**Robotic prosthetic hand for nerve-feedback trials**

**Who and why**
- A research clinic's workshop builds left hands for adult amputees in its own trials, 20 a year.
- Wearers grasp everyday objects of uneven shape, and the trial computer needs to know how hard the hand grips.

**Fit**
- Wrist: the M12 x 1.5 thread of prosthetic friction wrists.
- The socket is made to each wearer. The reference limb in its sleeve is about 78 mm across at the socket's mouth and reaches to within 30 mm of the wrist.
- At most 250 mm from wrist end to middle fingertip. Palm, thumb apart: at most 115 mm wide and 65 mm thick.
- Hand and socket together: 700 g.

**Grip**
- Each fingertip carries 0.15 kg in any posture.
- Key grip with a straight thumb: 4 N at its pad.
- A bent digit pushed open with 25 N at its pad takes no damage.
- Soft fingertips.

**Motion**
- Open hand to fist in 1.5 s.
- The thumb swings at least 80° between lying beside the palm and facing the fingers, at 90°/s.
- Thumb, index and middle finger answer separate commands; ring and little finger may share one.
- Grip force is reported for each of these four.

**Safety and supply**
- The grip holds when power fails. A helper can then release it with a common hand tool, with the hand worn and nothing taken off.
- Isolated 9 V supply, 3 A at most; RS-232 to the host.
- Dry indoor use under supervision.

**Cost and upkeep**
- Parts and bought items: at most €7,000 a hand.
- The clinic's technician replaces worn parts with hand tools.

## Design

**What the hand has to carry**

A fingertip's pad lies 82 mm from the knuckle and 42 mm from the outer joint. The payload of 0.15 kg is 1.47 N, so a knuckle needs 0.12 N m, plus up to 0.04 N m for return springs and about 0.01 N m for the digit's weight.

The 25 N push sets the strength. The pad is 43.4 mm in a straight line from the outer pin, and the tendon pulls there on a 3.5 mm radius: 25 × 43.4 / 3.5 = 310 N.

**Where the drives go, and how many**

| Choice | Taken | Weighed and dropped |
|---|---|---|
| Place of the motors | Palm | Forearm: the limb leaves 30 mm, a flexion gearmotor is 54.5 mm long. Fingers: the pins are 40 mm apart |
| Number of drives | Four for flexion, one for thumb rotation | One flexion drive per digit: five need about 80 mm side by side; 69 mm lie between the shell's far wall and the thumb bracket |
| Bending a digit | One tendon over both joints | Rods: they tie the joints in a fixed ratio, so the tip stops when the first link meets an object |
| Tendon | 0.8 mm UHMWPE braid, 500 N at a knot | Steel rope thin enough for these pulleys: breaks near 220 N, under the 310 N |
| Holding without power | Self-locking lead screw | Cord drum: needs a brake on each drive |

Ring and little finger share a drive. Their tendon loops round an equaliser pulley on the slider, so one finger closes on when the other is blocked. That makes eleven joints on five motors.

**Digits that close round an object**

All five digits are alike, but for lighter springs at the ring and little tips: a 15 mm link with 40 mm between pins, and a tip reaching 51 mm past the second. The tendon runs at 7 mm radius on the knuckle and 3.5 mm on the outer joint. In a straight digit this 2:1 matches the pad's 82 and 42 mm, so a pinch does not fold one joint and open the other. With the outer joint at 90° both levers are 42 mm, and a pinch can open the tip while the knuckle closes.

The sheath enters the digit base from the back. The tendon then wraps the knuckle pulley by a quarter turn when straight and still touches it at 90°. On the outer pulley it takes a full turn when straight and three quarters at 90°, which keeps its lever at every angle.

Each joint turns on a 2.5 mm pin in two headed bronze bushes. The bushes also carry the pulley and the springs.

**Folding a screw drive into the palm**

The M4 x 0.7 screw lies above its motor, joined by a 33:27 gear pair, in a housing 14 mm wide. The 0.05 N m gearmotor puts 0.05 × 27/33 = 0.041 N m on the screw. With thread friction of 0.19 the slider pulls 41 / (1.77 × tan 16°) ≈ 80 N. The lead angle is 3.6°, well under the friction angle, so the screw holds.

A thrust bearing rated 590 N static takes the pull. Sheaths pass an estimated 80% to a finger and 70% to the thumb: 32 N each to ring and little, 56 N to the thumb. Index and middle get 50 N, as their current limits hold the slider to 63 N. I rate index and middle at 45 N, ring and little at 30 N and the thumb at 55 N.

Needed against given, springs included:
- Index and middle knuckles: 0.17 N m; 45 N × 7 mm = 0.315.
- Ring and little knuckles: 0.17; 30 × 7 = 0.21.
- Outer joints: 0.11; at least 0.158. Ring and little have one lighter spring: 0.08; 0.105.
- Thumb knuckle in key grip: 4 N × 82 mm + 17 N mm = 0.345; 55 × 7 = 0.385.
- Thumb rotation: 1.47 N × 109 mm, plus about 0.02 for the thumb's weight, = 0.18; 0.30.

**A thumb that gives way sideways**

The rotation motor lies slanted across the palm. Its shaft drives a 5 mm thumb shaft in two flanged bushes, which keep grip loads off the gearhead. A tolerance ring between shaft and block slips at 0.34 to 0.40 N m: above the motor's 0.32 N m limit, below the 0.45 N m the gearhead bears briefly.

**Frame, shell and wrist**

A 3 mm plate carries fingers, drives and thumb. Three spars, 2.4 mm thick and up to 12.5 mm deep with the plate, run beside the three finger drives and stiffen it. The shells carry neither digits nor drives. The hand screws into the socket against a rubber friction washer.

**Making twenty a year**

Twenty hands pay for no hard tooling except a simple silicone mould, which serves 100 identical tips.

| Pieces | Material | Process | What it asks of the shape |
|---|---|---|---|
| Frame, digit bases, drive housings, thumb block and bracket | 7075-T6 | Milled | Cutter radii in corners; seats from one datum |
| First links, tip roots | 7075-T6 | Turned, then milled | Forks cut from round bar |
| Back shell, palm cover | Resin | Stereolithography | 1.8 mm shell wall; 2.4 mm holes for M2 |
| Tip cores, socket | PA12 | Powder sintering | Clearance at metal seats |
| Fingertips | Silicone | Moulded over the core | A collar on the core for the mould to close on |
| Outer pulleys, ferrules, adjusters | Stainless 303 | Turned | Bored on the turning axis; adjusters from hexagon rod |
| Knuckle pulleys | Acetal | Turned | One chucking |
| Joint pins | Stainless 420 | Turned, hardened, ground | Clip groove at each end |
| Joint bushes; sliders | Phosphor bronze | Turned; milled | Thread and guide bore in one set-up |
| Lead screws, thumb shaft | Stainless 303 | Turned | A centre in the screw's end; a through bore for broaching the shaft |
| Return springs | Stainless 301 | Coiled | One free angle for all joints |
| Sensor beams | 7075-T6 | Laser-cut, drilled | Flat 2 mm leaf |

Gearmotors, bearings, guide rods, magnets, clips and screws are bought.

**Force signals and wires**

Each flexion drive's sheaths push on a 2 mm beam with a strain gauge. The gauges stay in the palm, so no wire crosses a joint. Hall switches mark the ends of travel. The main board lies over the drives, and both outside leads are clamped at the wrist plate.

**Assembly, new tendons and release**

Digits and drives are built on the bench and screwed to the frame. Then come sheaths, tendons, fingertips, wrist plate, board, shells and socket. A fingertip pulls off with its core to reach the tendon's knot.

For release, a 2.5 mm screwdriver reaches a slot in each finger drive's motor gear through the wrist plate, and one in the thumb's screw through the shell. Five turns pay out 3.5 to 4.3 mm of tendon, or 29 to 35° at a knuckle.

**Check against the brief**

- Volume of 20: met by the processes chosen.
- Wrist thread: met, M12 x 1.5.
- Limb: met; about 78 mm inside the mouth, and the floor lies under 20 mm from the wrist.
- Length: met, 223 mm from the shell's wrist edge.
- Palm: met, 102 mm wide; 51 mm thick, about 55 mm over the thumb's sheath loop.
- Mass of 700 g: missed. The pieces add up to an estimated 800 g, still to be weighed. Metal frame, housings and four screw drives are the price of strength and holding. Before release 100 g must come off the metal parts and the socket, with the 25 N push still borne; or can the clinic's wearers carry 800 g? The model still has those 100 g.
- Payload: the torque is met on every joint, by the figures above. Holding any posture isn't shown, as one tendon serves both joints: work out where each loaded digit settles, and change pulleys or springs if it gives way.
- Key grip: to be tested. The knuckle gives (55 × 7 − 17) / 82 = 4.5 N and the outer joint (55 × 3.5 − 17) / 42 = 4.2 N, but only if the thumb's sheath passes its estimated 70%.
- 25 N push: to be tested on every drive. The tendon sees 310 of 500 N. With ring and little finger the shared slider can see two strands, 620 N before sheath friction and 620 × 0.8 = 496 N after it, against the bearing's 590 N. If the sheaths passed the whole pull, the bearing would stand 5% over its static rating, which dents its races by about a ten-thousandth of a ball's diameter. The two M1.6 screws of its beam are weaker. The sheaths push 5.5 mm above the edge on which the beam tilts, and the screws hold 2.7 mm below it: 620 × 5.5 / 2.7 / 2 = 630 N a screw, or 505 N after friction, against about 570 N at yield in A2-70 steel. They must become class 12.9 or larger; then test that drive first.
- Soft tips: met, 3 mm of silicone at the pad.
- Closing: 15,000 rpm / 16 × 33/27 × 0.7 mm = 13.4 mm/s, so 16.5 mm takes 1.2 s; to be tested under load.
- Thumb swing: 95°, met. Speed 16,000 / 1024 rpm = 94°/s; to be tested under load.
- Separate commands and four force signals: met. The gauges read tendon force, so sheath friction blurs the force at the pad; each signal has to be calibrated there.
- Holding: met for flexion; the thumb's rotation relies on gearhead friction, to be tested.
- Release: met for all digits.
- Supply: not yet shown. With every motor at its current limit, 2 × 0.56 + 2 × 0.77 + 0.13 A and about 0.1 A for electronics make 2.9 of 3 A. The limits' tolerance must be added, and the limits lowered if it passes 3 A. RS-232: met.
- Dry indoor use: met; the joints have no seals.
- Upkeep: met for fingertips. Changing a tendon with hand tools is to be tested, as its knot is glued into the slider on three of the drives. Worn screw bearings are bonded in and mean a new drive.
- Cost: not costed, so the €7,000 stays open until prices for all parts are added up. Five motors, shared digit parts and the lack of hard tooling serve it.

Other trade-offs: joint angles are not measured, and the friction wrist has no lock.

design.py (build123d, millimetres) builds the pieces and their assembly, and ends with product, the parts list, where each made piece names the folder of its shop programs. Its other words: bodies: what moves as one, the first standing still; joins: how the copies of a body hold; joints: a tree, each at 0 in the pose drawn; stops: copies that meet at the end of a range; couples: gears, screws, belts and cables; springs: their two ends; cables: drawn only; order: each copy with the way it comes from, and how far; show: about six seconds of the product at work; stands: false if it is held, hung or bolted down; mounted: what a wall, door or bench holds; yearly: how many are made in a year; spec: the ratings, loads, sizes and flows of such a product; drives: what moves each axis; tools: tool points with their payload; harnesses: wires and cables with their ends, holds and runs, cut to length. Part 1 of 3:

FILE: design.py
"""Left five-finger tendon-driven prosthetic hand: eleven joints, five motors in the palm, on a forearm socket."""
import math
from functools import cache
from itertools import zip_longest

from build123d import *


# The hand's frame starts at the middle knuckle: x toward the wrist, y out of the palm, z toward the thumb.
HAND = Pos(0, 0, 56)
KNUCKLES = {"index": (9, 22, 6), "middle": (0, 0, 0), "ring": (4, -22, -2), "little": (10, -44, -4)}  # x, z, fan
POSE = {"index": (58, 58), "middle": (78, 48), "ring": (48, 90), "little": (48, 90), "thumb": (0, 0)}  # knuckle, outer joint
FLEXION, TIP_PAD = 90, (42, 11)  # degrees; where a fingertip presses
TENDON_PULL = {"index": (45, 50), "middle": (45, 50), "ring": (30, 35), "thumb": (55, 60)}  # rated and peak newtons in each digit; the little finger has the ring finger's
THUMB_AT, THUMB_SLANT, THUMB_ARM = (72, -3, 34), 30, 27
THUMB_TURN, THUMB_SWEEP = 86, 95

# Screws: clearance hole, counterbore, countersink
CLEAR = {1.6: 1.8, 2: 2.2, 3: 3.4}
PRINTED_CLEAR = 2.4  # for M2 in the printed shells, ISO 273 medium
COUNTERBORE = {1.6: 3.3, 2: 4.1}
COUNTERSINK = {1.6: 3, 2: 4.5, 3: 6.75}
PITCH = {1.6: 0.35, 2: 0.4, 3: 0.5, 4: 0.7, 12: 1.5}
BOND_GAP = 0.02  # for retaining compound: a firm press would take the play out of bearings this small
SHORT_TAP, TAP_ROOM = 4.8, 1.6  # depth of the blind M2 threads; pitches of drilled hole under a tap

# Digits: x along the digit from its joint, y toward its palm side, z along the pin
LINK_D, LINK_L, TIP_L = 15, 40, 51
LINK_R = LINK_D / 2
FORK_GAP, CHEEKS_W, PULLEY_GAP = 7, 6.7, 2.3
RELIEF_W, COIL_ROOM, WEB_Z = 11.5, 8.4, 2.2  # room for the springs: inside a fork, and a recess in each cheek down to its web
EAR_R, TAIL_Y, SEAM, STUB_Y = 3.5, -1.5, 5, -1
SPOT_D, SPOT_Z = 4.6, 7
CUTTER_R, FINE_R, LEAD_IN = 1.5, 0.8, 0.3
LINK_TAIL, LINK_SLOT, SLOT_END_R, TONGUE_R = 10, 13, 3, 6.5
TAIL_BEVEL, SEAM_BEVEL = (2.5, 0.8), 0.6
LINK_BORE_D, LINK_BORE_Y, LINK_BORE_END = 6.8, 3.4, 25
TENDON_WAY_D, TENDON_WAY_Y = 2.2, 4.4
LEG_GROOVE_W, LEG_GROOVE_L = 1.8, 7.5
SAW_D, TONGUE_SLOT = 50, 7.5  # both slots run right through, so that the tendon stays clear at 90 degrees
BASE_SLOT, BASE_SLOT_LEAN = 7.6, 14  # its floor leans, and leaves metal for the sheath's seat
ROOT_SLOT, ROOT_L, EAR_FLAT = 7.7, 10.5, 8.5
SPIGOT_D, SPIGOT_L, SPIGOT_FLAT = 9, 7, 3.7
FOOT_T, FOOT_BACK = 3, -9
FOOT_X = -LINK_TAIL - FOOT_T
FOOT_SCREW, FOOT_SCREW_LEAN, FOOT_TAP = (2, 4.6), 8, 5.5  # y, z; they lean, so that a straight driver passes over the wrist rib
TENDON_LEAN, SHEATH_END, TIP_LEAN, FERRULE_START = 10, 5.7, 6, 9.5  # the tendon's way into a digit and into its tip, from where it leaves each pulley
PIN_D, PIN_PLAY, PIN_END = 2.5, 0.03, 1.35
CLIP_GROOVE_D, CLIP_GROOVE_W, CLIP_D, CLIP_T = 1.5, 0.5, 4, 0.4  # DIN 6799 1.5
BUSH_D, BUSH_HEAD, BUSH_PRESS, BUSH_PLAY = 4, 6.2, 0.02, 0.04
BUSH_ENDS = (0.05, RELIEF_W / 2 - 0.1)  # a fork floats 0.2, and meets the bronze heads before it meets the cheeks
# Tendons are pre-stretched UHMWPE braid, 1000 N and 500 N at a knot, which bears pulleys of 8 diameters and cannot kink; their coiled steel sheaths are lined with PTFE
TENDON_D, SHEATH_D, TENDON_HOLE, KNOT_HOLE, SHEATH_HOLE = 0.8, 1.4, 0.9, 1.2, 1.5
# The two pulleys' radii are as the pad's distances from their pins, 2 to 1, so that a digit keeps its posture in a pinch
KNUCKLE_PULLEY, OUTER_PULLEY, EQUALISER = (7, 0.9, 7.45), (3.5, 1.6, 4.3), (4, 0.9, 4.45)  # tendon's radius, groove width, rim's radius
PULLEY_W = PULLEY_GAP - 0.1
SPRING_WIRE, SPRING_R, SPRING_TURNS, COIL_GAP = 0.55, 3.7, 5, 0.02
SPRING_LEGS, SPRING_PRELOAD, SPRING_RATE = (11.2, 6), 70, 0.122  # degrees; N mm a degree
SPRING_Z, RELIEF_Y = WEB_Z + 0.3, -SPRING_R - SPRING_WIRE / 2
LIGHT_TIPS, LIGHT_WIRE = ("ring", "little"), 0.5  # a joint has two springs; these tips have one, of thinner wire, and curl first
FERRULE_NOSE, FERRULE_HEAD, FERRULE_SEAT = (2, 7.5), (2.8, 1), 3  # diameter and length
SLACK_WIRE, SLACK_COILS, SLACK_FREE = 0.2, 25, 33  # 0.8 N with the ferrule seated, 0.3 N with a whole stroke of slack drawn in
SLACK_BORE, KNOT_SEAT = (3.4, 28.5), (2.5, 4)  # for the knots in a tip and in a slider: diameter and depth
# Fingertip sections: x, middle y, half height, half width
CORE_COLLAR, SKIN_T = 0.8, 1.2
TIP_ROWS = [(ROOT_L + CORE_COLLAR, 0, 7.5, 7.5), (14, 0, 7.1, 7.1), (17.5, 0, 6.9, 6.9), (21, 0, 6.8, 6.9), (24.5, 0, 6.9, 7.1), (28, 0.1, 7.2, 7.4), (31.5, 0.9, 7.1, 7.4), (35, 1.9, 7.3, 7.6),
            (38.5, 3, 7.4, 7.7), (42, 4.1, 7.1, 7.5), (45.3, 5.1, 6.3, 6.8), (48.2, 5.9, 4.9, 5.3), (50.2, 6.4, 2.9, 3.1), (TIP_L, 6.6, 0.5, 0.5)]
CORE_ROWS = [(x, y, h - SKIN_T, w - SKIN_T) for x, y, h, w in TIP_ROWS[:7]] + [(35, 1.6, 5.5, 6), (38.5, 2.5, 5.2, 5.8), (42, 3.5, 4.7, 5.4), (45.3, 4.7, 3.9, 4.4), (47.6, 5.6, 2.4, 2.7), (48.5, 5.9, 0.8, 0.8)]
NAIL_AT, NAIL_SIZE, NAIL_LEAN, NAIL_DEPTH = (42.5, -2.8), (11, 9), 25, 0.5

# Shell: contour lines from the palm side up to the back, each y and its corners x, z
WALL = 1.8
PALM_Y, RIM_Y, PLATE_Y, LUG_Y = 9.5, 7.5, 4.5, -17
WRIST_AT, WRIST_TILT = (121, -19, -10), 22
SHELL_LEVELS = [
    (-12, [(21, -56), (19.6, -33.5), (14.6, -31.5), (14, -11.8), (10.3, -10), (10.3, 10), (18.2, 11.3), (20.3, 32), (42, 29), (91, 46), (102, 37), (124, 23), (124, -45), (103, -56)]),
    (-19, [(21, -56), (19.6, -35), (15, -30), (13.7, -13), (10.3, -9), (10.3, 9), (18, 13), (20.3, 31), (42.5, 27.3), (89, 42.5), (98, 35), (121, 26), (121, -45), (102, -56)]),
    (-25, [(23, -55.5), (20.5, -37), (18, -29), (14, -14), (13, -7), (14, 7), (18, 16), (24, 28.5), (44, 26.5), (87, 39.5), (94, 33), (118.5, 28), (118.5, -44), (101, -56)]),
    (-31, [(35, -47), (27, -36), (24.5, -28), (20, -16), (21.5, -6), (19.5, 5), (25, 14), (33, 22), (50, 25), (84, 35), (90, 30.5), (116, 28), (116, -43), (99, -55)]),
    (-37, [(57, -42), (48, -33), (45, -26), (38.5, -13), (42, -5), (37.5, 4), (45.5, 11), (52, 19), (63, 23), (80, 29), (86, 28), (114, 26), (113, -38), (96, -48)]),
    (-40.5, [(76, -38), (72, -31), (70, -25), (68, -14), (68, -6), (68, 3), (70, 9), (73, 15), (77, 19), (83, 22), (88, 22), (111, 20), (108, -33), (94, -41)]),
    (-40.5, [(88, -30), (86, -26), (85, -22), (84, -14), (84, -6), (84, 1), (85, 5), (86, 8), (88, 11), (90, 12), (93, 13), (102, 12), (100, -27), (94, -31)])]
SHELL_ROUNDS = [1.5, 1, 1, 1, 1, 1, 1, 1.5, 5, 7, 1, 11, 7, 9]  # how far each corner's blend reaches
SHELL_SOFTENING = 0.15  # the blends widen toward the back
SHELL_CREASE = [{7: 2.5, 8: 5}, {7: 0.5, 8: 1.5}]  # the thumb side's flat ends in a crease: these corners of the first two lines lie so much further back
SHELL_WALLS = [(0, 1), (0.2, 1), (0.5, 0.9), (0.8, 0.7), (0.95, 0.6), (1, 0.4), (1, 0.1)]  # the share of the wall that each level moves down and inward
PLAY = 0.3  # between a printed piece and metal
LUG_W, LUG_T, LUG_GROOVE = 16, 7, (2.8, 2)
NOTCH_W, NOTCH_Y = 3.5, {"index": -26, "middle": -27, "ring": -27, "little": -24.5}
RECESS = (-8.3, 15.5, -9.5, -10.8)  # the thumb's recess, about its axis: front, rear, inner side, floor
LEDGE_W, LEDGE_DEPTH = 2.8, 0.6  # the rebate along that floor
SHELL_SCREWS, SHELL_SEAT_Y, SHELL_BOSS_D = [(31, 23.5), (33.5, -46)], -24.3, 7  # x, z
DISH_D, DISH_ANGLE = 8, 140  # the hollow round each of these screws
REAR_BOSS_D, REAR_SEAT = 12, 2  # the two rear screws' seats are thick, and fade into the wall
LOOP_SLOT = (105, 110, -16)  # where the thumb's sheath enters
COVER_BEVEL, COVER_SCREWS = 1.2, [(27, -30), (27, 8), (108, 22), (94, -46)]
COVER_RECESS = -11  # the cover's edge stands back from the thumb's axis, so that a thumb pushed past its range stops on the frame
PALM_PAD, RUBBER_T = (30, 90, -51, 14), 1

# Frame and wrist
FRAME_THUMB_SIDE, FRAME_FAR_SIDE = [(28, 28.4), (42, 26), (59, 32), (67, 19.9), (92, 34.3), (100, 34), (114, 25)], [(114, -47), (102, -53), (27, -53)]
FRAME_STEPS = {"middle": (20.7, 8), "ring": (16.4, -10.3), "little": (22.4, -31)}  # between a lug and the next
FRAME_WINDOWS = [(95, 104, 17, 28), (52, 95, -1.5, 10), (32, 95, -18.5, -7), (46, 95, -36, -24), (55, 88, -50, -40), (98, 109, -46.5, -39.5)]
SPAR_T, SPAR_STARTS = 2.4, {"index": 51, "middle": 24, "ring": 18}  # beside each finger's drive; with them the frame alone bends 0.5 under 100 N at the knuckles
SLOPING_SPARS, SPAR_RISE = ("index", "middle"), 19  # these rise from that x under the finger screws' driver
GEAR_POCKET, GEAR_POCKET_DEPTH = (-8.5, -4.2, -5.6, 5.6), 0.9
SEAT_DEPTH, RIB_X, RIB_Y, RIB_Z = 0.5, 112, -5, (-34, 14)
RIB_TAP, FRAME_CUTTER_R, SINK_RUN_OUT = 7.5, 2.1, 0.9
PILLAR_D, PILLAR_L, PILLAR_TAP = 5, 27, 6
WRIST_T, WRIST_Z, WRIST_PLATE = 4, -WALL - PLAY, (-25.5, 24.5, -15, 25)
RIB_SCREWS, REAR_SCREWS = [(-20, 18), (-6, 18), (11, 18)], [(-21.5, -9), (21.5, -11)]
ADAPTER_D, ADAPTER_L, ADAPTER_PCD, PILOT_D, PILOT_L = 32, 4, 23, 16, 2.5
STUD_D, STUD_L, STUD_RELIEF = 12, 14.5, (9.8, 2.65)  # M12x1.5, the threaded stud of prosthetic wrists
UNIT_D, UNIT_L, UNIT_FLANGE, UNIT_GROOVES, UNIT_GROOVE = 18, 10, 1.5, (3, 6.5), (0.5, 2)  # the grooves key the epoxy: depth, width
# The friction washer, 55 Shore A, is squeezed by 18% with the thumb up, and by 12 to 25% from palm up to palm down, where it holds 2 to 5 N m
WASHER, WASHER_SQUEEZE = (14, 29, 6), 1.1
UNIT_Z = WRIST_Z + ADAPTER_L + WASHER[2] - WASHER_SQUEEZE
RELEASE_D, RELEASE_SLOT, RELEASE_GUIDE = 3, (0.5, 1.1), (6, 18)  # for a 0.4 x 2.5 screwdriver; the guide in the shell: diameter, distance from the thumb's lead screw
RELEASE_LEANS = {"index": 0, "middle": 7, "ring": 0}  # toward the palm, to pass the socket's rim
LEADS = {"Supply": (-1, 4), "Serial": (5, 4)}  # y on the wrist plate's edge, diameter over jacket or braid
CLAMP_Y, CLAMP_H, CLAMP_GAP, CLAMP_SCREWS = (-8, 12), 3, 0.5, (-5.5, 9.5)  # it squeezes the leads by an eighth
SOCKET_GAP, SOCKET_ROWS = 14, [(0, 24.7), (0.8, 25.5), (40, 26.5), (80, 29.5), (120, 35), (160, 41)]  # along the forearm, radius
SOCKET_WALL, SOCKET_END, SOCKET_BLEND, SOCKET_BEAD = 2, 5.5, 4, 1.6
SOCKET_VENT, VALVE = (2, -20), (4, 5)  # the valve's diameter and length
SOCKET_NECK = (16.2, 17.4, 10)  # round the adapter: inner and outer radius, length

# Flexion drives: x along the tendon from the motor's face, z up from the frame
DRIVES = {"index": (99, 4.3, -1), "middle": (99, -12.7, -1), "ring": (99, -29.7, -1), "thumb": (49, -45.1, 1)}  # x, z, way along x
MOTOR_PARTS, MOTOR_PILOT, MOTOR_PCD = ((13, 17), (13, 31), (13, 6.5)), (6, 1), 10  # diameter and length of gearhead, motor, encoder
MOTOR_TAP, MOTOR_SCREW_SINK, SHAFT_INSIDE = 3.5, 1.8, 5
SHAFT_D, SHAFT_L, SHAFT_FLAT, FLAT_L = 3, 11, 1.2, 4.5
MODULE, WHEEL_TEETH, PINION_TEETH, BACKLASH = 0.4, 33, 27, 0.03
GEAR_W, GEAR_L, GEAR_HUB = 2.5, 6, 8.5
WHEEL_L, REAMER_ROOM = 7.6, (2.8, 0.6)  # the motor gear's closed hub, and the drilled room beyond its bore
SET_SCREW_Z = (GEAR_W + GEAR_L) / 2
MOTOR_H = 7.5
SCREW_H = MOTOR_H + MODULE * (WHEEL_TEETH + PINION_TEETH) / 2
TENDON_H, TWIN_Y = SCREW_H + 5, 3.2
HOUSING_W, HOUSING_H, HOUSING_L, REAR_T, FRONT_T, FRONT_STEP = 14, 28.5, 42.5, 4.5, 6, 2
FLOOR_H, LAND_H, LEG_R = (14.3, 15.8), 19, 1.2
SCREW_D, SCREW_PITCH = 4, 0.7  # M4
SCREW_BEARING, FRONT_BEARING, THRUST_BEARING = (3, 7, 3), (3, 6, 2.5), (3, 8, 3.5)  # 683, MR63, F3-8M: bore, outside, width
THRUST_WASHER_T, THRUST_PLAY, THRUST_POCKET = 1, 0.2, (4.5, 8, 0.5)  # each washer clears what the other fits; the pocket in the housing's floor
COLLAR_D, COLLAR_L, FRONT_SEAT_L = 6, 3, FRONT_BEARING[2] + THRUST_PLAY
THREAD_END, SCREW_END = HOUSING_L - THRUST_BEARING[2], HOUSING_L + FRONT_T - FRONT_STEP
SCREW_SEAT, FRONT_SEAT, BEARING_LAND_D, BEAM_TAP, CENTRE_D = SCREW_BEARING[1] + BOND_GAP, FRONT_BEARING[1] + BOND_GAP, 5.45, 3.2, 1.6
ROD_D, ROD_L, ROD_Y, GUIDE_BORE, ROD_NOTCH = 2, 50, 5.1, 2.03, 2.5
FOOT_Y, BEAM_SCREW = 4.7, (4.9, 16.3)
LIMIT_SCREWS = [(-REAR_T / 2, 4), (HOUSING_L + (FRONT_T - FRONT_STEP) / 2, -5.2)]
SLIDER_L, SLIDER_H, SLIDER_W, SLIDER_OPEN = 11, (16.3, 28), (3.3, 6.8), 20
GUIDE_L, GUIDE_TOP = 18.5, SCREW_H + 2.5  # the long wing on the rod takes the tendon's tilting moment off the thread
SPARE_STROKE = 3  # beyond a closed fist, for slack and stretch
MAGNET_D, MAGNET_T, MAGNET_X = 2, 1, 3
CLEVIS_X, EQUALISER_X, EQUALISER_PIN, EQUALISER_SEAT = 2.4, 7, (3, 6), 3.05
BEAM_T, BEAM_W, BEAM_TOP, GAUGE = 2, 14.4, TENDON_H + 3, (2.6, 5, 0.3)
BEAM_X, GAUGE_H, GAUGE_Y = HOUSING_L + FRONT_T, 20.5, -4.4  # on a single beam the gauge lies beside the screwdriver's way
ADJUSTER_THREAD, ADJUSTER_FLATS, ADJUSTER_HEAD, NUT_T = 6, 3, 3, 1.2  # it takes up 1.5 of slack
SHEATH_SEAT, TENDON_PASS = 2.5, 1.3
ADJUSTER_X = BEAM_X + BEAM_T + NUT_T + 1.3

# Thumb rotation, about its axis
BLOCK_L, BLOCK_HUB, BLOCK_BOSS, BLOCK_GRIP, BLOCK_COUNTERBORE = THUMB_ARM + FOOT_X, -4.5, 8, 16.5, 4
BLOCK_FLANGE, BLOCK_SCOOP, BLOCK_BEVEL, BEVEL_START = 2, 4, 3, 5
THUMB_SHAFT_D, THUMB_SHAFT_L, THUMB_SHAFT_PLAY, THUMB_SHAFT_BORE = 5, 23.6, 0.03, 3.2
D_BORE_L, D_PILOT, D_PILOT_X = 8.5, 2.5, -0.25
THUMB_BUSH, END_FLOAT = (6, 4, 10, 0.5), 0.2  # outside, length, the flange's diameter and thickness
SLIP_RING, SLIP_PRESS = (6, 7), 0.06
BRACKET_X, BRACKET_FLOOR, BRACKET_IN, BRACKET_R = 12, (-10.5, -8.3), -15, 4.7
BRACKET_HEEL, HEEL_T = -22, 3  # the rear lug's heel: how far inward it reaches on the frame, and its thickness there
LUG_FACE = LINK_R + THUMB_BUSH[3] + END_FLOAT / 2
BRACKET_FEET, PLATE_T, PLATE_SCREWS = [(-10, -12.5), (10, -12.5)], 1.5, [(-7, -4.5), (3, -8.5)]
THUMB_MOTOR_PARTS, THUMB_PILOT, THUMB_PCD = ((12, 23), (10, 16), (10, 5)), (5, 1), 9.5
THUMB_OUTPUT = (3, 10, 1)  # the gearhead's shaft: diameter, length, flat
BLOCK_MAGNETS, THUMB_MAGNET, MAGNET_LAG, THUMB_HALLS = (-2.4, 5.4), (3, 2), 27, (-3, -0.5)  # each switch trips 1 to 15 degrees before its end

# Boards
LIMIT_T, MAIN_T, STANDOFF_L, LIMIT_SIDES = 0.8, 1, 4, (-7.6, 7)
MAIN_EDGE = [(51.5, -37), (104, -37), (104, -30), (96, -30), (96, -3.5), (104, -3.5), (104, 22), (51.5, 22)]  # x, z
THUMB_BOARD, THUMB_BOARD_SCREWS = [(-12.5, -15), (12.5, -15), (12.5, -3), (5, 2), (-12.5, 2)], [(-10, -12.5), (10, -8)]
WIRE_PITCH, LIMIT_LEADS, GAUGE_LEADS, THUMB_LEADS, HALL_LEAD = 1.5, (15, 0), (42.5, 1), (-1, -9), 1.5
# The main board's sockets: reference, x, z, and the turn that brings the mouth to the edge
MOTOR_SOCKETS = {"index": ("J3", 54.9, 0, -90), "middle": ("J4", 54.9, -16.5, -90), "ring": ("J5", 54.9, -32, -90), "thumb": ("J6", 93.4, -33.6, 0), "swivel": ("J7", 54.9, 17, -90)}
SENSOR_SOCKETS = {"index": ("J8", 84, 18.6, 180), "middle": ("J9", 94, 18.6, 180), "ring": ("J10", 83.5, -33.6, 0), "thumb": ("J11", 72, -33.6, 0), "swivel": ("J12", 74.5, 18.6, 180)}

# Where things stand
DIGITS = list(POSE)
LUG = {name: Pos(x, 0, z) * Rot(0, 180 + fan, 0) for name, (x, z, fan) in KNUCKLES.items()}
SWIVEL = Pos(THUMB_AT) * Rot(0, -THUMB_SLANT, 0)  # x along the thumb's axis toward the wrist, z outward
WRIST = Pos(WRIST_AT) * Rot(0, 0, -WRIST_TILT) * Rot(0, 90, 0)  # z along the forearm, x toward the little finger
BLOCK = HAND * SWIVEL * Rot(-THUMB_TURN, 0, 0) * Location(Plane((0, 0, 0), x_dir=(0, 0, 1), z_dir=(0, -1, 0)))
BASE = {**{name: HAND * LUG[name] for name in LUG}, "thumb": BLOCK * Pos(THUMB_ARM, 0, 0)}
LINK = {name: BASE[name] * Rot(0, 0, POSE[name][0]) for name in DIGITS}
TONGUE = {name: LINK[name] * Pos(LINK_L, 0, 0) for name in DIGITS}
TIP = {name: TONGUE[name] * Rot(0, 0, POSE[name][1]) for name in DIGITS}
DRIVE = {name: HAND * Location(Plane((x, PLATE_Y + SEAT_DEPTH, z), x_dir=(along, 0, 0), z_dir=(0, -1, 0))) for name, (x, z, along) in DRIVES.items()}
PULL = {name: math.radians(KNUCKLE_PULLEY[0] * POSE[name][0] + OUTER_PULLEY[0] * POSE[name][1]) for name in DRIVES}
TRAVEL = math.radians((KNUCKLE_PULLEY[0] + OUTER_PULLEY[0]) * FLEXION) + SPARE_STROKE
SLIDER = {name: DRIVE[name] * Pos(SLIDER_OPEN - PULL[name], 0, 0) for name in DRIVES}
TENDONS = {"index": ("index", 0), "middle": ("middle", 0), "ring": ("ring", -TWIN_Y), "little": ("ring", TWIN_Y), "thumb": ("thumb", 0)}  # drive, y on it
MAIN_Y = PLATE_Y + SEAT_DEPTH - HOUSING_H - LIMIT_T - STANDOFF_L
TO_X, TO_Y, TO_BACK, FROM_TIP, FLIP = Rot(0, 90, 0), Rot(-90, 0, 0), Rot(90, 0, 0), Rot(0, -90, 0), Rot(180, 0, 0)  # z to +x, +y, -y, -x, -z
BLOCK_MAGNET_SEATS = [Pos(0, BLOCK_MAGNETS[0], LINK_R), Rot(0, -MAGNET_LAG, 0) * Pos(-LINK_R, BLOCK_MAGNETS[1], 0) * FROM_TIP]
FOOT_SCREWS = [Pos(FOOT_X, FOOT_SCREW[0], side * FOOT_SCREW[1]) * Rot(0, 0, FOOT_SCREW_LEAN) * FROM_TIP for side in (-1, 1)]  # on a digit's sole, z toward the head
LUG_SEATS = [screw * Pos(0, 0, LUG_T - FOOT_T) for screw in FOOT_SCREWS]
BLOCK_SEATS = [Pos(THUMB_ARM, 0, 0) * screw * Pos(0, 0, BLOCK_GRIP) for screw in FOOT_SCREWS]
SHEATH_STOP = Rot(0, 0, -TENDON_LEAN) * Pos(-KNUCKLE_PULLEY[0], -SHEATH_END) * TO_BACK  # the floors of the two seats, z outward
FERRULE_STOP = Rot(0, 0, -TIP_LEAN) * Pos(FERRULE_START, OUTER_PULLEY[0]) * TO_X
WRIST_FACE = HAND * WRIST * Pos(0, 0, WRIST_Z)
SPARS = {name: DRIVES[name][1] + HOUSING_W / 2 + PLAY + SPAR_T / 2 for name in SPAR_STARTS}  # z
SPAR_SLOPE = Pos(SPAR_RISE, PLATE_Y) * Rot(0, 0, -FOOT_SCREW_LEAN)
# The slots that open the hand without power, z toward the screwdriver: in the fingers' motor gears, and in the thumb's lead screw
RELEASES = {name: DRIVE[name] * Pos(GEAR_L - SHAFT_L - WHEEL_L, 0, MOTOR_H) * Rot(0, -lean, 0) * FROM_TIP for name, lean in RELEASE_LEANS.items()}
THUMB_RELEASE = DRIVE["thumb"] * Pos(SCREW_END, 0, SCREW_H) * TO_X
LOW = (Align.CENTER, Align.CENTER, Align.MIN)
FROM_X = (Align.MIN, Align.CENTER)


def at(place, x=0, y=0, z=0):
    """A point of that frame."""
    return list((place * Pos(x, y, z)).position)


def way(place, x, y, z):
    """A direction of that frame."""
    return list(((place * Pos(x, y, z)).position - place.position).normalized())


def polar(radius, angle):
    return radius * math.cos(math.radians(angle)), radius * math.sin(math.radians(angle))


def outline(*corners):
    """A sketch through corners x, y, with a radius as a third number where one is rounded."""
    points = [corner[:2] for corner in corners]
    if sum(a[0] * b[1] - a[1] * b[0] for a, b in zip(points, points[1:] + points[:1])) < 0:
        points.reverse()
    with BuildSketch() as shape:
        Polygon(*points, align=None)
        for x, y, radius in (corner for corner in corners if len(corner) == 3):
            fillet(shape.vertices().sort_by_distance((x, y, 0))[0], radius)
    return shape.sketch


def oblong(x0, x1, y0, y1, radius=0):
    return outline(*[(x, y, radius) if radius else (x, y) for x, y in ((x0, y0), (x1, y0), (x1, y1), (x0, y1))])


def drilled(d, depth, point=140):
    """Half the section of a hole that goes down from z = 0 and ends in a drill's point."""
    return Plane.XZ * outline((0, 0), (d / 2, 0), (d / 2, -depth), (0, -depth - d / 2 * math.tan(math.radians(90 - point / 2))))


def mouths(part, d, axis):
    """The first and the last edge of the bore of this diameter."""
    rims = part.edges().filter_by(GeomType.CIRCLE).filter_by(lambda edge: edge.is_closed and abs(2 * edge.radius - d) < 0.001).sort_by(axis)
    return [rims[0], rims[-1]]


def ring_of(count, diameter, start=0):
    return [polar(diameter / 2, start + 360 * k / count) for k in range(count)]


# Screws that come through the frame from the palm side, and those of the main board: x, z
FRAME_SCREWS = {**{name: [at(HAND.inverse() * DRIVE[name], -REAR_T / 2, y)[::2] for y in (-FOOT_Y, FOOT_Y)] for name in DRIVES},
                "bracket": [at(SWIVEL, x, 0, z)[::2] for x, z in BRACKET_FEET], "pillars": SHELL_SCREWS}
MAIN_SCREWS = [at(HAND.inverse() * DRIVE[name], x, y)[::2] for name in ("index", "ring") for x, y in LIMIT_SCREWS]


# Digits

def fork_cuts(tail, slot, slot_end=CUTTER_R):
    """Sketches that turn a round bar into a fork: the cut under the ears, the slot, the springs' relief, a pin's spot face."""
    heel = [(-tail - 1, TAIL_Y), (-SEAM, TAIL_Y, CUTTER_R) if tail > SEAM else (-SEAM, TAIL_Y)]
    under_ears = outline(*heel, (-2, EAR_R, EAR_R), (slot + 0.3, EAR_R, CUTTER_R), (slot + 0.3, LINK_D), (-tail - 1, LINK_D))
    gap = Plane.XZ * oblong(-tail - 3, slot, -FORK_GAP / 2, FORK_GAP / 2, slot_end)
    relief = Plane.XZ.offset(-RELIEF_Y) * oblong(-tail - 3, slot, -RELIEF_W / 2, RELIEF_W / 2, CUTTER_R)
    with BuildSketch() as spot:
        SlotCenterPoint((0, SPOT_D), (0, 0), SPOT_D)
    return under_ears, gap, relief, spot.sketch


def shoulder_cut(back, reach):
    """What is taken off beside a pair of cheeks, so that a fork with a tail of that length swings a quarter turn."""
    heel = [(-back, -LINK_D), (-back, STUB_Y, FINE_R), (-SEAM, STUB_Y)] if back > SEAM else [(-back, -LINK_D), (-SEAM, STUB_Y, CUTTER_R)]
    return outline(*heel, (-EAR_R, 3), (-EAR_R, LINK_D), (reach, LINK_D), (reach, -LINK_D))


def spring_room(end):
    """The recess for a spring's coils, and the groove in which its long leg lies."""
    with BuildSketch() as room:
        Circle(COIL_ROOM / 2)
        add(oblong(end, 0, RELIEF_Y, RELIEF_Y + LEG_GROOVE_W, FINE_R))
    return room.sketch


def make_digit_base():
    with BuildPart() as base:
        with BuildSketch(Plane.YZ.offset(-LINK_TAIL)):
            Circle(LINK_R)
        extrude(amount=LINK_TAIL + LINK_R)
        with BuildSketch():
            with Locations((-LINK_R, 0)):
                SlotCenterToCenter(LINK_D, LINK_D - 0.4)
            with Locations((-EAR_R, 0)):
                Rectangle(LINK_D, LINK_D, align=(Align.MAX, Align.MIN))
        extrude(amount=LINK_D, both=True, mode=Mode.INTERSECT)
        extrude(Plane.YZ.offset(FOOT_X) * oblong(FOOT_BACK, LINK_R, -LUG_W / 2, LUG_W / 2, 0.5), amount=FOOT_T)
        for side in (1, -1):
            flank = Plane.XY.offset(side * CHEEKS_W / 2)
            extrude(flank * shoulder_cut(LINK_TAIL, LINK_D), amount=side * LINK_R, mode=Mode.SUBTRACT)
            extrude(Plane.XY.offset(side * WEB_Z) * spring_room(FOOT_X + 0.9), amount=side * LINK_R, mode=Mode.SUBTRACT)
        with Locations(Rot(0, 0, BASE_SLOT_LEAN) * Pos(-BASE_SLOT, 0)):
            Box(2 * LINK_D, 2 * LINK_D, PULLEY_GAP, align=(Align.MIN, Align.CENTER, Align.CENTER), mode=Mode.SUBTRACT)
        Hole(BUSH_D / 2)
        with Locations(SHEATH_STOP * Pos(0, 0, 3)):
            CounterBoreHole(TENDON_HOLE / 2, SHEATH_HOLE / 2, 3, 3 + SHEATH_END)
        with Locations(*FOOT_SCREWS):
            Hole(1, FOOT_TAP)
    return base.part


def make_first_link():
    under_ears, gap, relief, spot = fork_cuts(LINK_TAIL, LINK_SLOT, SLOT_END_R)
    with BuildPart() as link:
        revolve(outline((-LINK_TAIL, 0), (-LINK_TAIL, LINK_R - TAIL_BEVEL[1]), (TAIL_BEVEL[0] - LINK_TAIL, LINK_R), (LINK_L + LINK_R, LINK_R), (LINK_L + LINK_R, 0)), Axis.X)
        with BuildSketch(Pos(LINK_L, 0)):
            with Locations((-SEAM, 0)):
                Rectangle(LINK_D, 2 * LINK_D, align=FROM_X)
            add(oblong(-LINK_D, 0, -TONGUE_R, TONGUE_R), mode=Mode.SUBTRACT)
            add(oblong(-LINK_D, -EAR_R, 0, LINK_D), mode=Mode.SUBTRACT)
            Circle(TONGUE_R, mode=Mode.SUBTRACT)
            fillet([vertices().sort_by_distance(corner)[0] for corner in ((-SEAM, -TONGUE_R), (-EAR_R, TONGUE_R))], CUTTER_R)
        extrude(amount=LINK_D, both=True, mode=Mode.SUBTRACT)
        extrude(gap, amount=LINK_D, both=True, mode=Mode.SUBTRACT)
        extrude(relief, amount=-LINK_D, mode=Mode.SUBTRACT)
        extrude(under_ears, amount=LINK_D, both=True, mode=Mode.SUBTRACT)
        for side in (1, -1):
            flank = Plane((LINK_L, 0, side * CHEEKS_W / 2))
            extrude(flank * shoulder_cut(SEAM, LINK_D), amount=side * LINK_R, mode=Mode.SUBTRACT)
            extrude(Plane((LINK_L, 0, side * WEB_Z)) * spring_room(-SEAM - LEG_GROOVE_L), amount=side * LINK_R, mode=Mode.SUBTRACT)
            extrude(Plane.XY.offset(side * SPOT_Z) * spot, amount=side, mode=Mode.SUBTRACT)
        with Locations((LINK_L - TONGUE_SLOT, 0)):
            Box(LINK_D, 2 * LINK_D, PULLEY_GAP, align=(Align.MIN, Align.CENTER, Align.CENTER), mode=Mode.SUBTRACT)
        bore = Pos(0, LINK_BORE_Y) * Rot(0, -90, 0)
        revolve(bore * drilled(LINK_BORE_D, LINK_BORE_END), bore.z_axis, mode=Mode.SUBTRACT)
        with Locations(Plane.YZ * Pos(TENDON_WAY_Y, 0)):
            Hole(TENDON_WAY_D / 2)
        Hole(PIN_D / 2)
        chamfer(mouths(link, PIN_D, Axis.Z)[0], LEAD_IN)
        with Locations((LINK_L, 0)):
            Hole(BUSH_D / 2)
    return link.part


def make_tip_root():
    under_ears, gap, relief, _ = fork_cuts(SEAM, ROOT_SLOT)
    end = ROOT_L + SPIGOT_L
    with BuildPart() as root:
        revolve(outline((-SEAM, 0), (-SEAM, LINK_R - SEAM_BEVEL), (SEAM_BEVEL - SEAM, LINK_R), (ROOT_L, LINK_R),
                        (ROOT_L, SPIGOT_D / 2), (end - 0.5, SPIGOT_D / 2), (end, SPIGOT_D / 2 - 0.5), (end, 0)), Axis.X)
        extrude(oblong(ROOT_L, end, -LINK_R, -SPIGOT_FLAT), amount=LINK_R, both=True, mode=Mode.SUBTRACT)
        extrude(gap, amount=LINK_D, both=True, mode=Mode.SUBTRACT)
        extrude(relief, amount=-LINK_D, mode=Mode.SUBTRACT)
        extrude(under_ears, amount=LINK_D, both=True, mode=Mode.SUBTRACT)
        for side in (1, -1):
            extrude(Plane.XY.offset(side * SPOT_Z) * oblong(-LINK_D, EAR_FLAT, -LINK_R, LINK_R), amount=side, mode=Mode.SUBTRACT)
        Hole(PIN_D / 2)
        chamfer(mouths(root, PIN_D, Axis.Z)[0], LEAD_IN)
        with Locations(FERRULE_STOP * Pos(0, 0, ROOT_L)):
            CounterBoreHole(TENDON_PASS / 2, FERRULE_SEAT / 2, ROOT_L)
    return root.part


def tip_body(rows):
    return Solid.make_loft([Wire.make_ellipse(half_w, half_h, Plane((x, y, 0), x_dir=(0, 0, 1), z_dir=(1, 0, 0))) for x, y, half_h, half_w in rows])


def make_tip_core():
    """The hard bone of a fingertip; the flat on the root's spigot clocks it, and slack tendon is drawn into its bore."""
    with BuildPart() as core:
        with BuildSketch(Plane.YZ.offset(ROOT_L)):
            Circle(LINK_R)
        extrude(amount=CORE_COLLAR)
        add(tip_body(CORE_ROWS))
        with BuildSketch(Plane.YZ.offset(ROOT_L)):
            Circle(SPIGOT_D / 2 + 0.1)
            add(oblong(-LINK_R, -SPIGOT_FLAT - 0.1, -LINK_R, LINK_R), mode=Mode.SUBTRACT)
        extrude(amount=SPIGOT_L + 0.5, mode=Mode.SUBTRACT)
        with Locations(FERRULE_STOP):
            Cylinder(SLACK_BORE[0] / 2, SLACK_BORE[1], align=LOW, mode=Mode.SUBTRACT)
    return core.part


def make_fingertip():
    """A silicone skin, moulded over the core and thickest at the pad."""
    nail = Plane(Pos(NAIL_AT) * Rot(0, 0, NAIL_LEAN) * Rot(90, 0, 0))
    with BuildPart() as nail_bed:
        with BuildSketch(nail):
            RectangleRounded(*NAIL_SIZE, 3.5)
        extrude(amount=4, both=True)
        add(Pos(0, NAIL_DEPTH) * tip_body(TIP_ROWS), mode=Mode.SUBTRACT)
    with BuildPart() as tip:
        add(tip_body(TIP_ROWS))
        add(nail_bed.part, mode=Mode.SUBTRACT)
        add(tip_body(CORE_ROWS), mode=Mode.SUBTRACT)
    return tip.part


def make_joint_pin():
    with BuildPart() as pin:
        Cylinder((PIN_D - PIN_PLAY) / 2, 2 * (SPOT_Z + PIN_END))
        chamfer(pin.edges().filter_by(GeomType.CIRCLE), LEAD_IN)
        for groove in (SPOT_Z, -SPOT_Z - CLIP_GROOVE_W):
            revolve(Plane.XZ * oblong(CLIP_GROOVE_D / 2, PIN_D, groove, groove + CLIP_GROOVE_W), Axis.Z, mode=Mode.SUBTRACT)
    return pin.part


def pulley(radius, groove, rim, bore=BUSH_D):
    with BuildPart() as wheel:
        Cylinder(rim, PULLEY_W)
        revolve(Plane.XZ * oblong(radius - TENDON_D / 2, radius + 1, -groove / 2, groove / 2), Axis.Z, mode=Mode.SUBTRACT)
        Hole(bore / 2)
    return wheel.part


def make_knuckle_pulley():
    return pulley(*KNUCKLE_PULLEY)


def make_outer_pulley():
    return pulley(*OUTER_PULLEY)


def bush_profile():
    """Radius and z, from the pulley's journal over the seat in the cheek to the head."""
    (start, end), journal, seat, head = BUSH_ENDS, (BUSH_D - BUSH_PLAY) / 2, (BUSH_D + BUSH_PRESS) / 2, BUSH_HEAD / 2
    return [(journal - 0.2, start), (journal, start + 0.2), (journal, PULLEY_W / 2), (seat, PULLEY_GAP / 2 + 0.1), (seat, WEB_Z), (head, WEB_Z), (head, end - LEAD_IN), (head - LEAD_IN, end)]


def make_joint_bush():
    """Pressed into a cheek up to its head. The pin turns in it, the pulley on its inner end, and the spring's coils lie round its head."""
    with BuildPart() as bush:
        revolve(Plane.XZ * outline((0, BUSH_ENDS[0]), *bush_profile(), (0, BUSH_ENDS[1])), Axis.Z)
        Hole(PIN_D / 2)
        chamfer(mouths(bush, PIN_D, Axis.Z)[1], LEAD_IN)
    return bush.part


def winding(wire):
    """A return spring's radius and pitch. Whatever the wire, its legs lie on the floor of the fork's relief."""
    return round(-RELIEF_Y - wire / 2, 3), round(wire + COIL_GAP, 3)


def return_spring(angle, left=False, wire=SPRING_WIRE):
    """The return spring as it sits in a joint that is bent by this angle."""
    turns, (radius, pitch) = [1] * SPRING_TURNS + [angle / 360] * (angle > 0), winding(wire)
    with BuildPart() as spring:
        with BuildLine() as path:
            first, *_, last = [Helix(pitch, turn * pitch, radius, (0, 0, k * pitch), lefthand=left) for k, turn in enumerate(turns)]
            long_leg = Line(first @ 0 - (first % 0) * SPRING_LEGS[0], first @ 0)
            Line(last @ 1, last @ 1 + (last % 1) * SPRING_LEGS[1])
        with BuildSketch(Plane(long_leg @ 0, z_dir=long_leg % 0)):
            Circle(wire / 2)
        sweep(path=path.line, is_frenet=True)
    return spring.part


def make_thumb_spring():
    return return_spring(POSE["thumb"][0])


def make_index_spring():
    return return_spring(POSE["index"][0])


def make_middle_spring():
    return return_spring(POSE["middle"][0])


def make_ring_spring():
    return return_spring(POSE["ring"][0])


def make_ring_tip_spring():
    return return_spring(POSE["ring"][1], wire=LIGHT_WIRE)


def make_thumb_left_spring():
    return return_spring(POSE["thumb"][0], left=True)


def make_index_left_spring():
    return return_spring(POSE["index"][0], left=True)


def make_middle_left_spring():
    return return_spring(POSE["middle"][0], left=True)


def make_ring_left_spring():
    return return_spring(POSE["ring"][0], left=True)


def ferrule_profile():
    """Radius and z, from the nose to the head."""
    (nose, length), (head, thickness) = FERRULE_NOSE, FERRULE_HEAD
    return [(nose / 2, 0), (nose / 2, length), (head / 2, length), (head / 2, length + thickness)]


def make_tendon_ferrule():
    """The tendon's knot bears on its head. Under load its nose stands on the floor of the seat, so the slack spring never closes solid."""
    profile = ferrule_profile()
    with BuildPart() as ferrule:
        revolve(Plane.XZ * outline((0, 0), *profile, (0, profile[-1][1])), Axis.Z)
        Hole(KNOT_HOLE / 2)
        chamfer(mouths(ferrule, KNOT_HOLE, Axis.Z)[1], LEAD_IN)
    return ferrule.part


def make_slack_spring():
    """Keeps the tendon taut on its pulleys, and the sheath in its seats, when a digit is pushed shut or cannot open. The return springs outpull it twice or more."""
    return tube(FERRULE_HEAD[0] - 2 * SLACK_WIRE, FERRULE_HEAD[0], FERRULE_NOSE[1])


# Shells

def inset(corners, distance):
    """The corners of a contour line, moved inward."""
    points, moved = [Vector(*corner) for corner in corners], []
    for before, point, after in zip(points[-1:] + points, points, points[1:] + points):
        a, b = (Vector(edge.Y, -edge.X).normalized() for edge in (point - before, after - point))
        moved.append(tuple(point + (a + b) * (distance / (1 + a.dot(b))))[:2])
    return moved


def contour(y, corners, crease=None):
    """A contour line of the shell: the poles of each corner's blend and of the straight after it."""
    points, blends = [Vector(x, y - (crease or {}).get(k, 0), z) for k, (x, z) in enumerate(corners)], []
    for before, point, after, reach in zip(points[-1:] + points, points, points[1:] + points, SHELL_ROUNDS):
        reach += max(0, LUG_Y - y) * SHELL_SOFTENING
        start, end = (point + (other - point).normalized() * min(reach, 0.42 * (other - point).length) for other in (before, after))
        blends.append([start, point, end])
    return [poles for blend, following in zip(blends, blends[1:] + blends) for poles in (blend, [blend[2], following[0]])]


def skin(bands):
    """A solid from bands of two contour lines (straight) or three (curved), closed flat at both ends."""
    sides = [Face.make_bezier_surface(list(net)) for band in bands for net in zip(*band)]
    ends = [Face(Wire([Edge.make_bezier(*poles) for poles in line])) for line in (bands[0][0], bands[-1][-1])]
    return Solid(Shell(sides + ends))


def rim_corners():
    """The lowest contour line carried down to the rim; the wrist face leans."""
    y, corners = SHELL_LEVELS[0]
    return [(x + (RIM_Y - y) * math.tan(math.radians(WRIST_TILT)) * (x > WRIST_AT[0]), z) for x, z in corners]


@cache
def palm_body(wall=0):
    """The palm's outer body from the rim up, or the room that a wall leaves in it."""
    lines = [contour(y + wall * down, inset(corners, wall * inward), crease) for (y, corners), (down, inward), crease in zip_longest(SHELL_LEVELS, SHELL_WALLS, SHELL_CREASE)]
    halfway = [[[(a + b) / 2 for a, b in zip(*pair)] for pair in zip(low, high)] for low, high in zip(lines[1:-2], lines[2:-1])]
    joins = [lines[0], *halfway, lines[-1]]
    return skin([(contour(RIM_Y, inset(rim_corners(), wall)), lines[0]), *zip(joins, lines[1:-1], joins[1:])])


def level(y):
    """The plane at that height of the hand; it faces the back, and its sketches are drawn in x, z."""
    return Plane.XZ.offset(-y)


def thumb_recess(front, rear, inner=RECESS[2]):
    return SWIVEL * (Plane.XY.offset(inner) * oblong(front, rear, RECESS[3], LINK_D))


def make_back_shell():
    guide = HAND.inverse() * THUMB_RELEASE * Pos(0, 0, RELEASE_GUIDE[1])
    with BuildPart() as room:
        add(palm_body(WALL))
        extrude(thumb_recess(RECESS[1] - 0.5, RECESS[1] + WALL), amount=30, mode=Mode.SUBTRACT)
        with BuildSketch(level(PLATE_Y - PILLAR_L)):
            with Locations(*SHELL_SCREWS):
                Circle(SHELL_BOSS_D / 2)
        extrude(amount=20, mode=Mode.SUBTRACT)
        with Locations(guide):
            Cylinder(RELEASE_GUIDE[0] / 2, 20, align=LOW, mode=Mode.SUBTRACT)
    with BuildPart() as ledge:
        extrude(SWIVEL * oblong(*RECESS[:2], RECESS[3] - LEDGE_W, 0), amount=LINK_D)
        add(Pos(0, 0, -LEDGE_DEPTH) * palm_body(), mode=Mode.SUBTRACT)
    with BuildPart() as shell:
        add(palm_body())
        add([room.part, ledge.part], mode=Mode.SUBTRACT)
        boss = Plane.XZ * outline((0, WRIST_Z), (SHELL_BOSS_D / 2, WRIST_Z), (REAR_BOSS_D / 2, 0.2 - WALL), (REAR_BOSS_D / 2, -0.5), (SHELL_BOSS_D / 2, REAR_SEAT), (0, REAR_SEAT))
        for seat in (WRIST * Pos(x, y) for x, y in REAR_SCREWS):
            revolve(seat * boss, seat.z_axis)
        extrude(thumb_recess(*RECESS[:2]), amount=30, mode=Mode.SUBTRACT)
        gearhead_d, gearhead_l = THUMB_MOTOR_PARTS[0]
        with BuildSketch(SWIVEL * Location(Plane.YZ.offset(PLAY - BRACKET_X - PLATE_T))):
            SlotCenterPoint((gearhead_d, 0), (0, 0), gearhead_d + 2 * PLAY)
        extrude(amount=-gearhead_l - 2 * PLAY, mode=Mode.SUBTRACT)
        for name, lug in LUG.items():
            back = Plane.YZ.offset(-LINK_TAIL - LUG_T - 3)
            extrude(lug * (back * oblong(LUG_Y - PLAY, PALM_Y, -LUG_W / 2 - PLAY, LUG_W / 2 + PLAY)), amount=LUG_T + 4, mode=Mode.SUBTRACT)
            extrude(lug * (back * oblong(NOTCH_Y[name], 0, -NOTCH_W / 2, NOTCH_W / 2, 1.5)), amount=LUG_T + 8, mode=Mode.SUBTRACT)
        with BuildSketch(Plane(WRIST).offset(1)):
            SlotCenterPoint((0, ADAPTER_D), (0, 0), ADAPTER_D + 1)
            add(oblong(0, WRIST_PLATE[1] + 3, CLAMP_SCREWS[0] + 1, 40, 2.5))
        extrude(amount=-WRIST_T - 1, mode=Mode.SUBTRACT)
        extrude(Plane.XY.offset(25) * oblong(*LOOP_SLOT, LINK_D, 1.5), amount=20, mode=Mode.SUBTRACT)
        for x, z in SHELL_SCREWS:
            spot, normal = min(palm_body().find_intersection_points(Axis((x, 0, z), (0, 1, 0))), key=lambda hit: hit[0].Y)
            with Locations(Plane(spot, z_dir=normal)):
                CounterSinkHole(1, DISH_D / 2, WALL - 0.8, DISH_ANGLE)
        with Locations(*[level(SHELL_SEAT_Y - 10) * Pos(x, z) for x, z in SHELL_SCREWS]):
            CounterBoreHole(PRINTED_CLEAR / 2, COUNTERBORE[2] / 2 + 0.15, 10, 13)
        with Locations(*[WRIST * Pos(x, y, REAR_SEAT) for x, y in REAR_SCREWS]):
            Hole(PRINTED_CLEAR / 2, REAR_SEAT - WRIST_Z)
        with Locations(guide * FLIP):
            Hole(RELEASE_D / 2, 20)
    return shell.part


def make_palm_cover():
    with BuildPart() as cover:
        add(skin([(contour(PALM_Y, inset(rim_corners(), COVER_BEVEL)), contour(PALM_Y, rim_corners()), contour(RIM_Y, rim_corners()))]))
        extrude(thumb_recess(*RECESS[:2], COVER_RECESS), amount=30, mode=Mode.SUBTRACT)
        with Locations(*[Pos(x, PALM_Y, z) * TO_Y for x, z in COVER_SCREWS]):
            CounterSinkHole(PRINTED_CLEAR / 2, COUNTERSINK[2] / 2, counter_sink_angle=90)
    return cover.part


def make_palm_pad():
    with BuildPart() as pad:
        extrude(oblong(*PALM_PAD, 6), amount=RUBBER_T)
    return pad.part


# Frame and wrist

def drive_seat():
    """The shallow pocket that locates a drive housing's foot, in the drive's frame."""
    return oblong(-REAR_T - 0.03, 0.03, -HOUSING_W / 2 - PLAY + 0.05, HOUSING_W / 2 + PLAY - 0.05, CUTTER_R)


def spar(name):
    """A rib from the wrist rib toward the knuckles. The ring finger's runs at full height into its lug, between the two screws."""
    plan = oblong(SPAR_STARTS[name], RIB_X + 2, SPARS[name] - SPAR_T / 2, SPARS[name] + SPAR_T / 2, 1)
    with BuildPart() as rib:
        extrude(level(RIM_Y) * plan, amount=RIM_Y - RIB_Y)
        if name in SLOPING_SPARS:
            split(bisect_by=Plane(SPAR_SLOPE * TO_Y), keep=Keep.TOP)
    return rib.part

def make_frame():
    back, rib_end, rear = -LINK_TAIL - LUG_T, RIB_X + 15, FRAME_FAR_SIDE[0][0]
    front = []
    for name in reversed(LUG):
        front += [tuple(at(LUG[name], FOOT_X, 0, z)[::2]) for z in (LUG_W / 2, -LUG_W / 2)] + ([(*FRAME_STEPS[name], FRAME_CUTTER_R)] if name in FRAME_STEPS else [])
    rest = [*FRAME_THUMB_SIDE, (rear, RIB_Z[1]), (rib_end + 5, RIB_Z[1]), (rib_end + 5, RIB_Z[0]), (rear, RIB_Z[0]), *FRAME_FAR_SIDE]
    plan = outline((back, -LUG_W / 2, 1.5), (FOOT_X, -LUG_W / 2), (FOOT_X, LUG_W / 2), (back, LUG_W / 2, 1.5))
    with BuildPart() as frame:
        with BuildSketch(level(RIM_Y)):
            add(outline(*front, *[(x, z, FRAME_CUTTER_R) for x, z in rest]))
            for window in FRAME_WINDOWS:
                add(oblong(*window, FRAME_CUTTER_R), mode=Mode.SUBTRACT)
        extrude(amount=RIM_Y - PLATE_Y)
        extrude(level(RIM_Y) * oblong(RIB_X, rib_end, *RIB_Z), amount=RIM_Y - RIB_Y)
        split(bisect_by=Plane(WRIST).offset(WRIST_Z - WRIST_T), keep=Keep.BOTTOM)
        for lug in LUG.values():
            extrude(lug * (level(RIM_Y) * plan), amount=RIM_Y - LUG_Y)
        add([spar(name) for name in SPARS])
        roots = [(RIB_X, z + side * SPAR_T / 2) for z in SPARS.values() for side in (1, -1)][1:] + [(at(LUG["ring"], back)[0], SPARS["ring"] + side * SPAR_T / 2) for side in (1, -1)]
        uprights = frame.edges().filter_by(Axis.Y)
        fillet([uprights.sort_by_distance((x, 0, z))[0] for x, z in roots], FRAME_CUTTER_R)
        for lug in LUG.values():
            extrude(lug * oblong(FOOT_X, -LINK_TAIL, LUG_Y, FOOT_BACK), amount=LUG_W / 2, both=True)
            groove = oblong(-LINK_TAIL - LUG_GROOVE[1], 0, -LUG_GROOVE[0] / 2, LUG_GROOVE[0] / 2, 1.3)
            extrude(lug * (level(0) * groove), amount=-LUG_Y, mode=Mode.SUBTRACT)
            with Locations(*[lug * seat * Pos(0, 0, SINK_RUN_OUT) for seat in LUG_SEATS]):
                CounterSinkHole(CLEAR[2] / 2, COUNTERSINK[2] / 2 + SINK_RUN_OUT, LUG_T, 90)
        for drive in DRIVE.values():
            extrude(HAND.inverse() * drive * drive_seat(), amount=SEAT_DEPTH, mode=Mode.SUBTRACT)
            extrude(HAND.inverse() * drive * Pos(0, 0, SEAT_DEPTH) * oblong(*GEAR_POCKET, CUTTER_R), amount=-GEAR_POCKET_DEPTH, mode=Mode.SUBTRACT)
        with Locations(*[Pos(x, RIM_Y, z) * TO_Y for pair in FRAME_SCREWS.values() for x, z in pair]):
            CounterSinkHole(CLEAR[2] / 2, COUNTERSINK[2] / 2, 4, 90)
        with Locations(*[Pos(x, RIM_Y, z) * TO_Y for x, z in COVER_SCREWS]):
            Hole(1, 4)
        with Locations(*[WRIST * Pos(x, y, WRIST_Z - WRIST_T) for x, y in RIB_SCREWS]):
            Hole(1.5, RIB_TAP)
        with Locations(*[HAND.inverse() * release * FLIP for release in RELEASES.values()]):
            Hole(RELEASE_D / 2, rib_end - RIB_X)
    return frame.part


def make_shell_pillar():
    with BuildPart() as pillar:
        Cylinder(PILLAR_D / 2, PILLAR_L, align=LOW)
        chamfer(pillar.edges().filter_by(GeomType.CIRCLE), 0.3)
        with Locations((0, 0, 0), (0, 0, PILLAR_L)):
            Hole(1, PILLAR_TAP)
    return pillar.part


def make_wrist_plate():
    with BuildPart() as plate:
        with BuildSketch():
            add(oblong(*WRIST_PLATE, 3))
            for y, d in LEADS.values():
                with Locations((WRIST_PLATE[1], y)):
                    Circle(d / 2, mode=Mode.SUBTRACT)
        extrude(amount=-WRIST_T)
        CounterSinkHole(PILOT_D / 2, PILOT_D / 2 + 0.5, counter_sink_angle=90)
        with Locations(*RIB_SCREWS):
            CounterSinkHole(CLEAR[3] / 2, COUNTERSINK[3] / 2, counter_sink_angle=90)
        with Locations(*ring_of(4, ADAPTER_PCD, 45)):
            Hole(1.5)
        with Locations(*REAR_SCREWS):
            Hole(1)
        with Locations(*[Pos(WRIST_PLATE[1], y, -WRIST_T / 2) * TO_X for y in CLAMP_SCREWS]):
            Hole(1, SHORT_TAP)
        with Locations(*[WRIST_FACE.inverse() * release for release in RELEASES.values()]):
            Hole(RELEASE_D / 2)
    return plate.part


def make_cable_clamp():
    with BuildPart() as clamp:
        with BuildSketch():
            add(oblong(0, CLAMP_H, *CLAMP_Y, 0.5))
            for y, d in LEADS.values():
                with Locations((-CLAMP_GAP, y)):
                    Circle(d / 2, mode=Mode.SUBTRACT)
        extrude(amount=-WRIST_T)
        with Locations(*[Pos(CLAMP_H, y, -WRIST_T / 2) * TO_X for y in CLAMP_SCREWS]):
            Hole(CLEAR[2] / 2)
    return clamp.part


def adapter_profile():
    """Radius and z, from the pilot over the flange to the stud's end."""
    pilot, body, stud, end = PILOT_D / 2 - 0.02, ADAPTER_D / 2, STUD_D / 2, ADAPTER_L + STUD_L
    return [(pilot - 0.5, -PILOT_L), (pilot, 0.5 - PILOT_L), (pilot, 0), (body - 0.4, 0), (body, 0.4),
            (body, ADAPTER_L - 0.4), (body - 0.4, ADAPTER_L), (stud, ADAPTER_L), (stud, end - 1), (stud - 1, end)]


def make_wrist_adapter():
    profile = adapter_profile()
    with BuildPart() as adapter:
        revolve(Plane.XZ * outline((0, profile[0][1]), *profile, (0, profile[-1][1])), Axis.Z)
        revolve(Plane.XZ * oblong(STUD_RELIEF[0] / 2, STUD_D, ADAPTER_L, ADAPTER_L + STUD_RELIEF[1]), Axis.Z, mode=Mode.SUBTRACT)
        with Locations(*[(x, y, ADAPTER_L) for x, y in ring_of(4, ADAPTER_PCD, 45)]):
            CounterSinkHole(CLEAR[3] / 2, COUNTERSINK[3] / 2, counter_sink_angle=90)
    return adapter.part


def make_wrist_unit():
    """The socket's half of the wrist: the hand screws into it against the friction washer."""
    with BuildPart() as unit:
        Cylinder(ADAPTER_D / 2, UNIT_FLANGE, align=LOW)
        Cylinder(UNIT_D / 2, UNIT_L, align=LOW)
        for z in UNIT_GROOVES:
            revolve(Plane.XZ * oblong(UNIT_D / 2 - UNIT_GROOVE[0], UNIT_D, z, z + UNIT_GROOVE[1]), Axis.Z, mode=Mode.SUBTRACT)
        Hole(STUD_D / 2)
        chamfer(mouths(unit, STUD_D, Axis.Z)[0], LEAD_IN)
    return unit.part


def make_friction_washer():
    return tube(*WASHER)


def make_forearm_socket():
    """A suction socket: its floor is closed, its valve lets air out only, and the wearer's sleeve seals over the bead. Each is made to its wearer's limb; this one is round"""
    (_, face), *side = SOCKET_ROWS
    outside, seat = [(r, z) for z, r in side], UNIT_Z - SOCKET_GAP
    inside = [(r - SOCKET_WALL, max(z, SOCKET_END + SOCKET_BLEND)) for z, r in side]
    floor = (inside[0][0] - SOCKET_BLEND, SOCKET_END)
    with BuildPart() as socket:
        with BuildSketch(Plane.XZ):
            with BuildLine():
                Polyline(floor, (0, SOCKET_END), (0, -SOCKET_NECK[2]), (SOCKET_NECK[1], -SOCKET_NECK[2]), (SOCKET_NECK[1], 0), (face, 0), outside[0])
                Spline(*outside)
                Line(outside[-1], inside[-1])
                Spline(*inside)
                RadiusArc(inside[0], floor, SOCKET_BLEND)
            make_face()
            with Locations((outside[-1][0] - 0.6, outside[-1][1])):
                Circle(SOCKET_BEAD)
        revolve(axis=Axis.Z)
        with Locations(Pos(0, 0, seat) * FLIP):
            CounterBoreHole(UNIT_D / 2 + 0.1, SOCKET_NECK[0], UNIT_FLANGE, UNIT_L + PLAY)
        with Locations(SOCKET_VENT):
            Hole(VALVE[0] / 2 + 0.05, VALVE[1] - 0.5)
            Hole(1)
    return socket.part
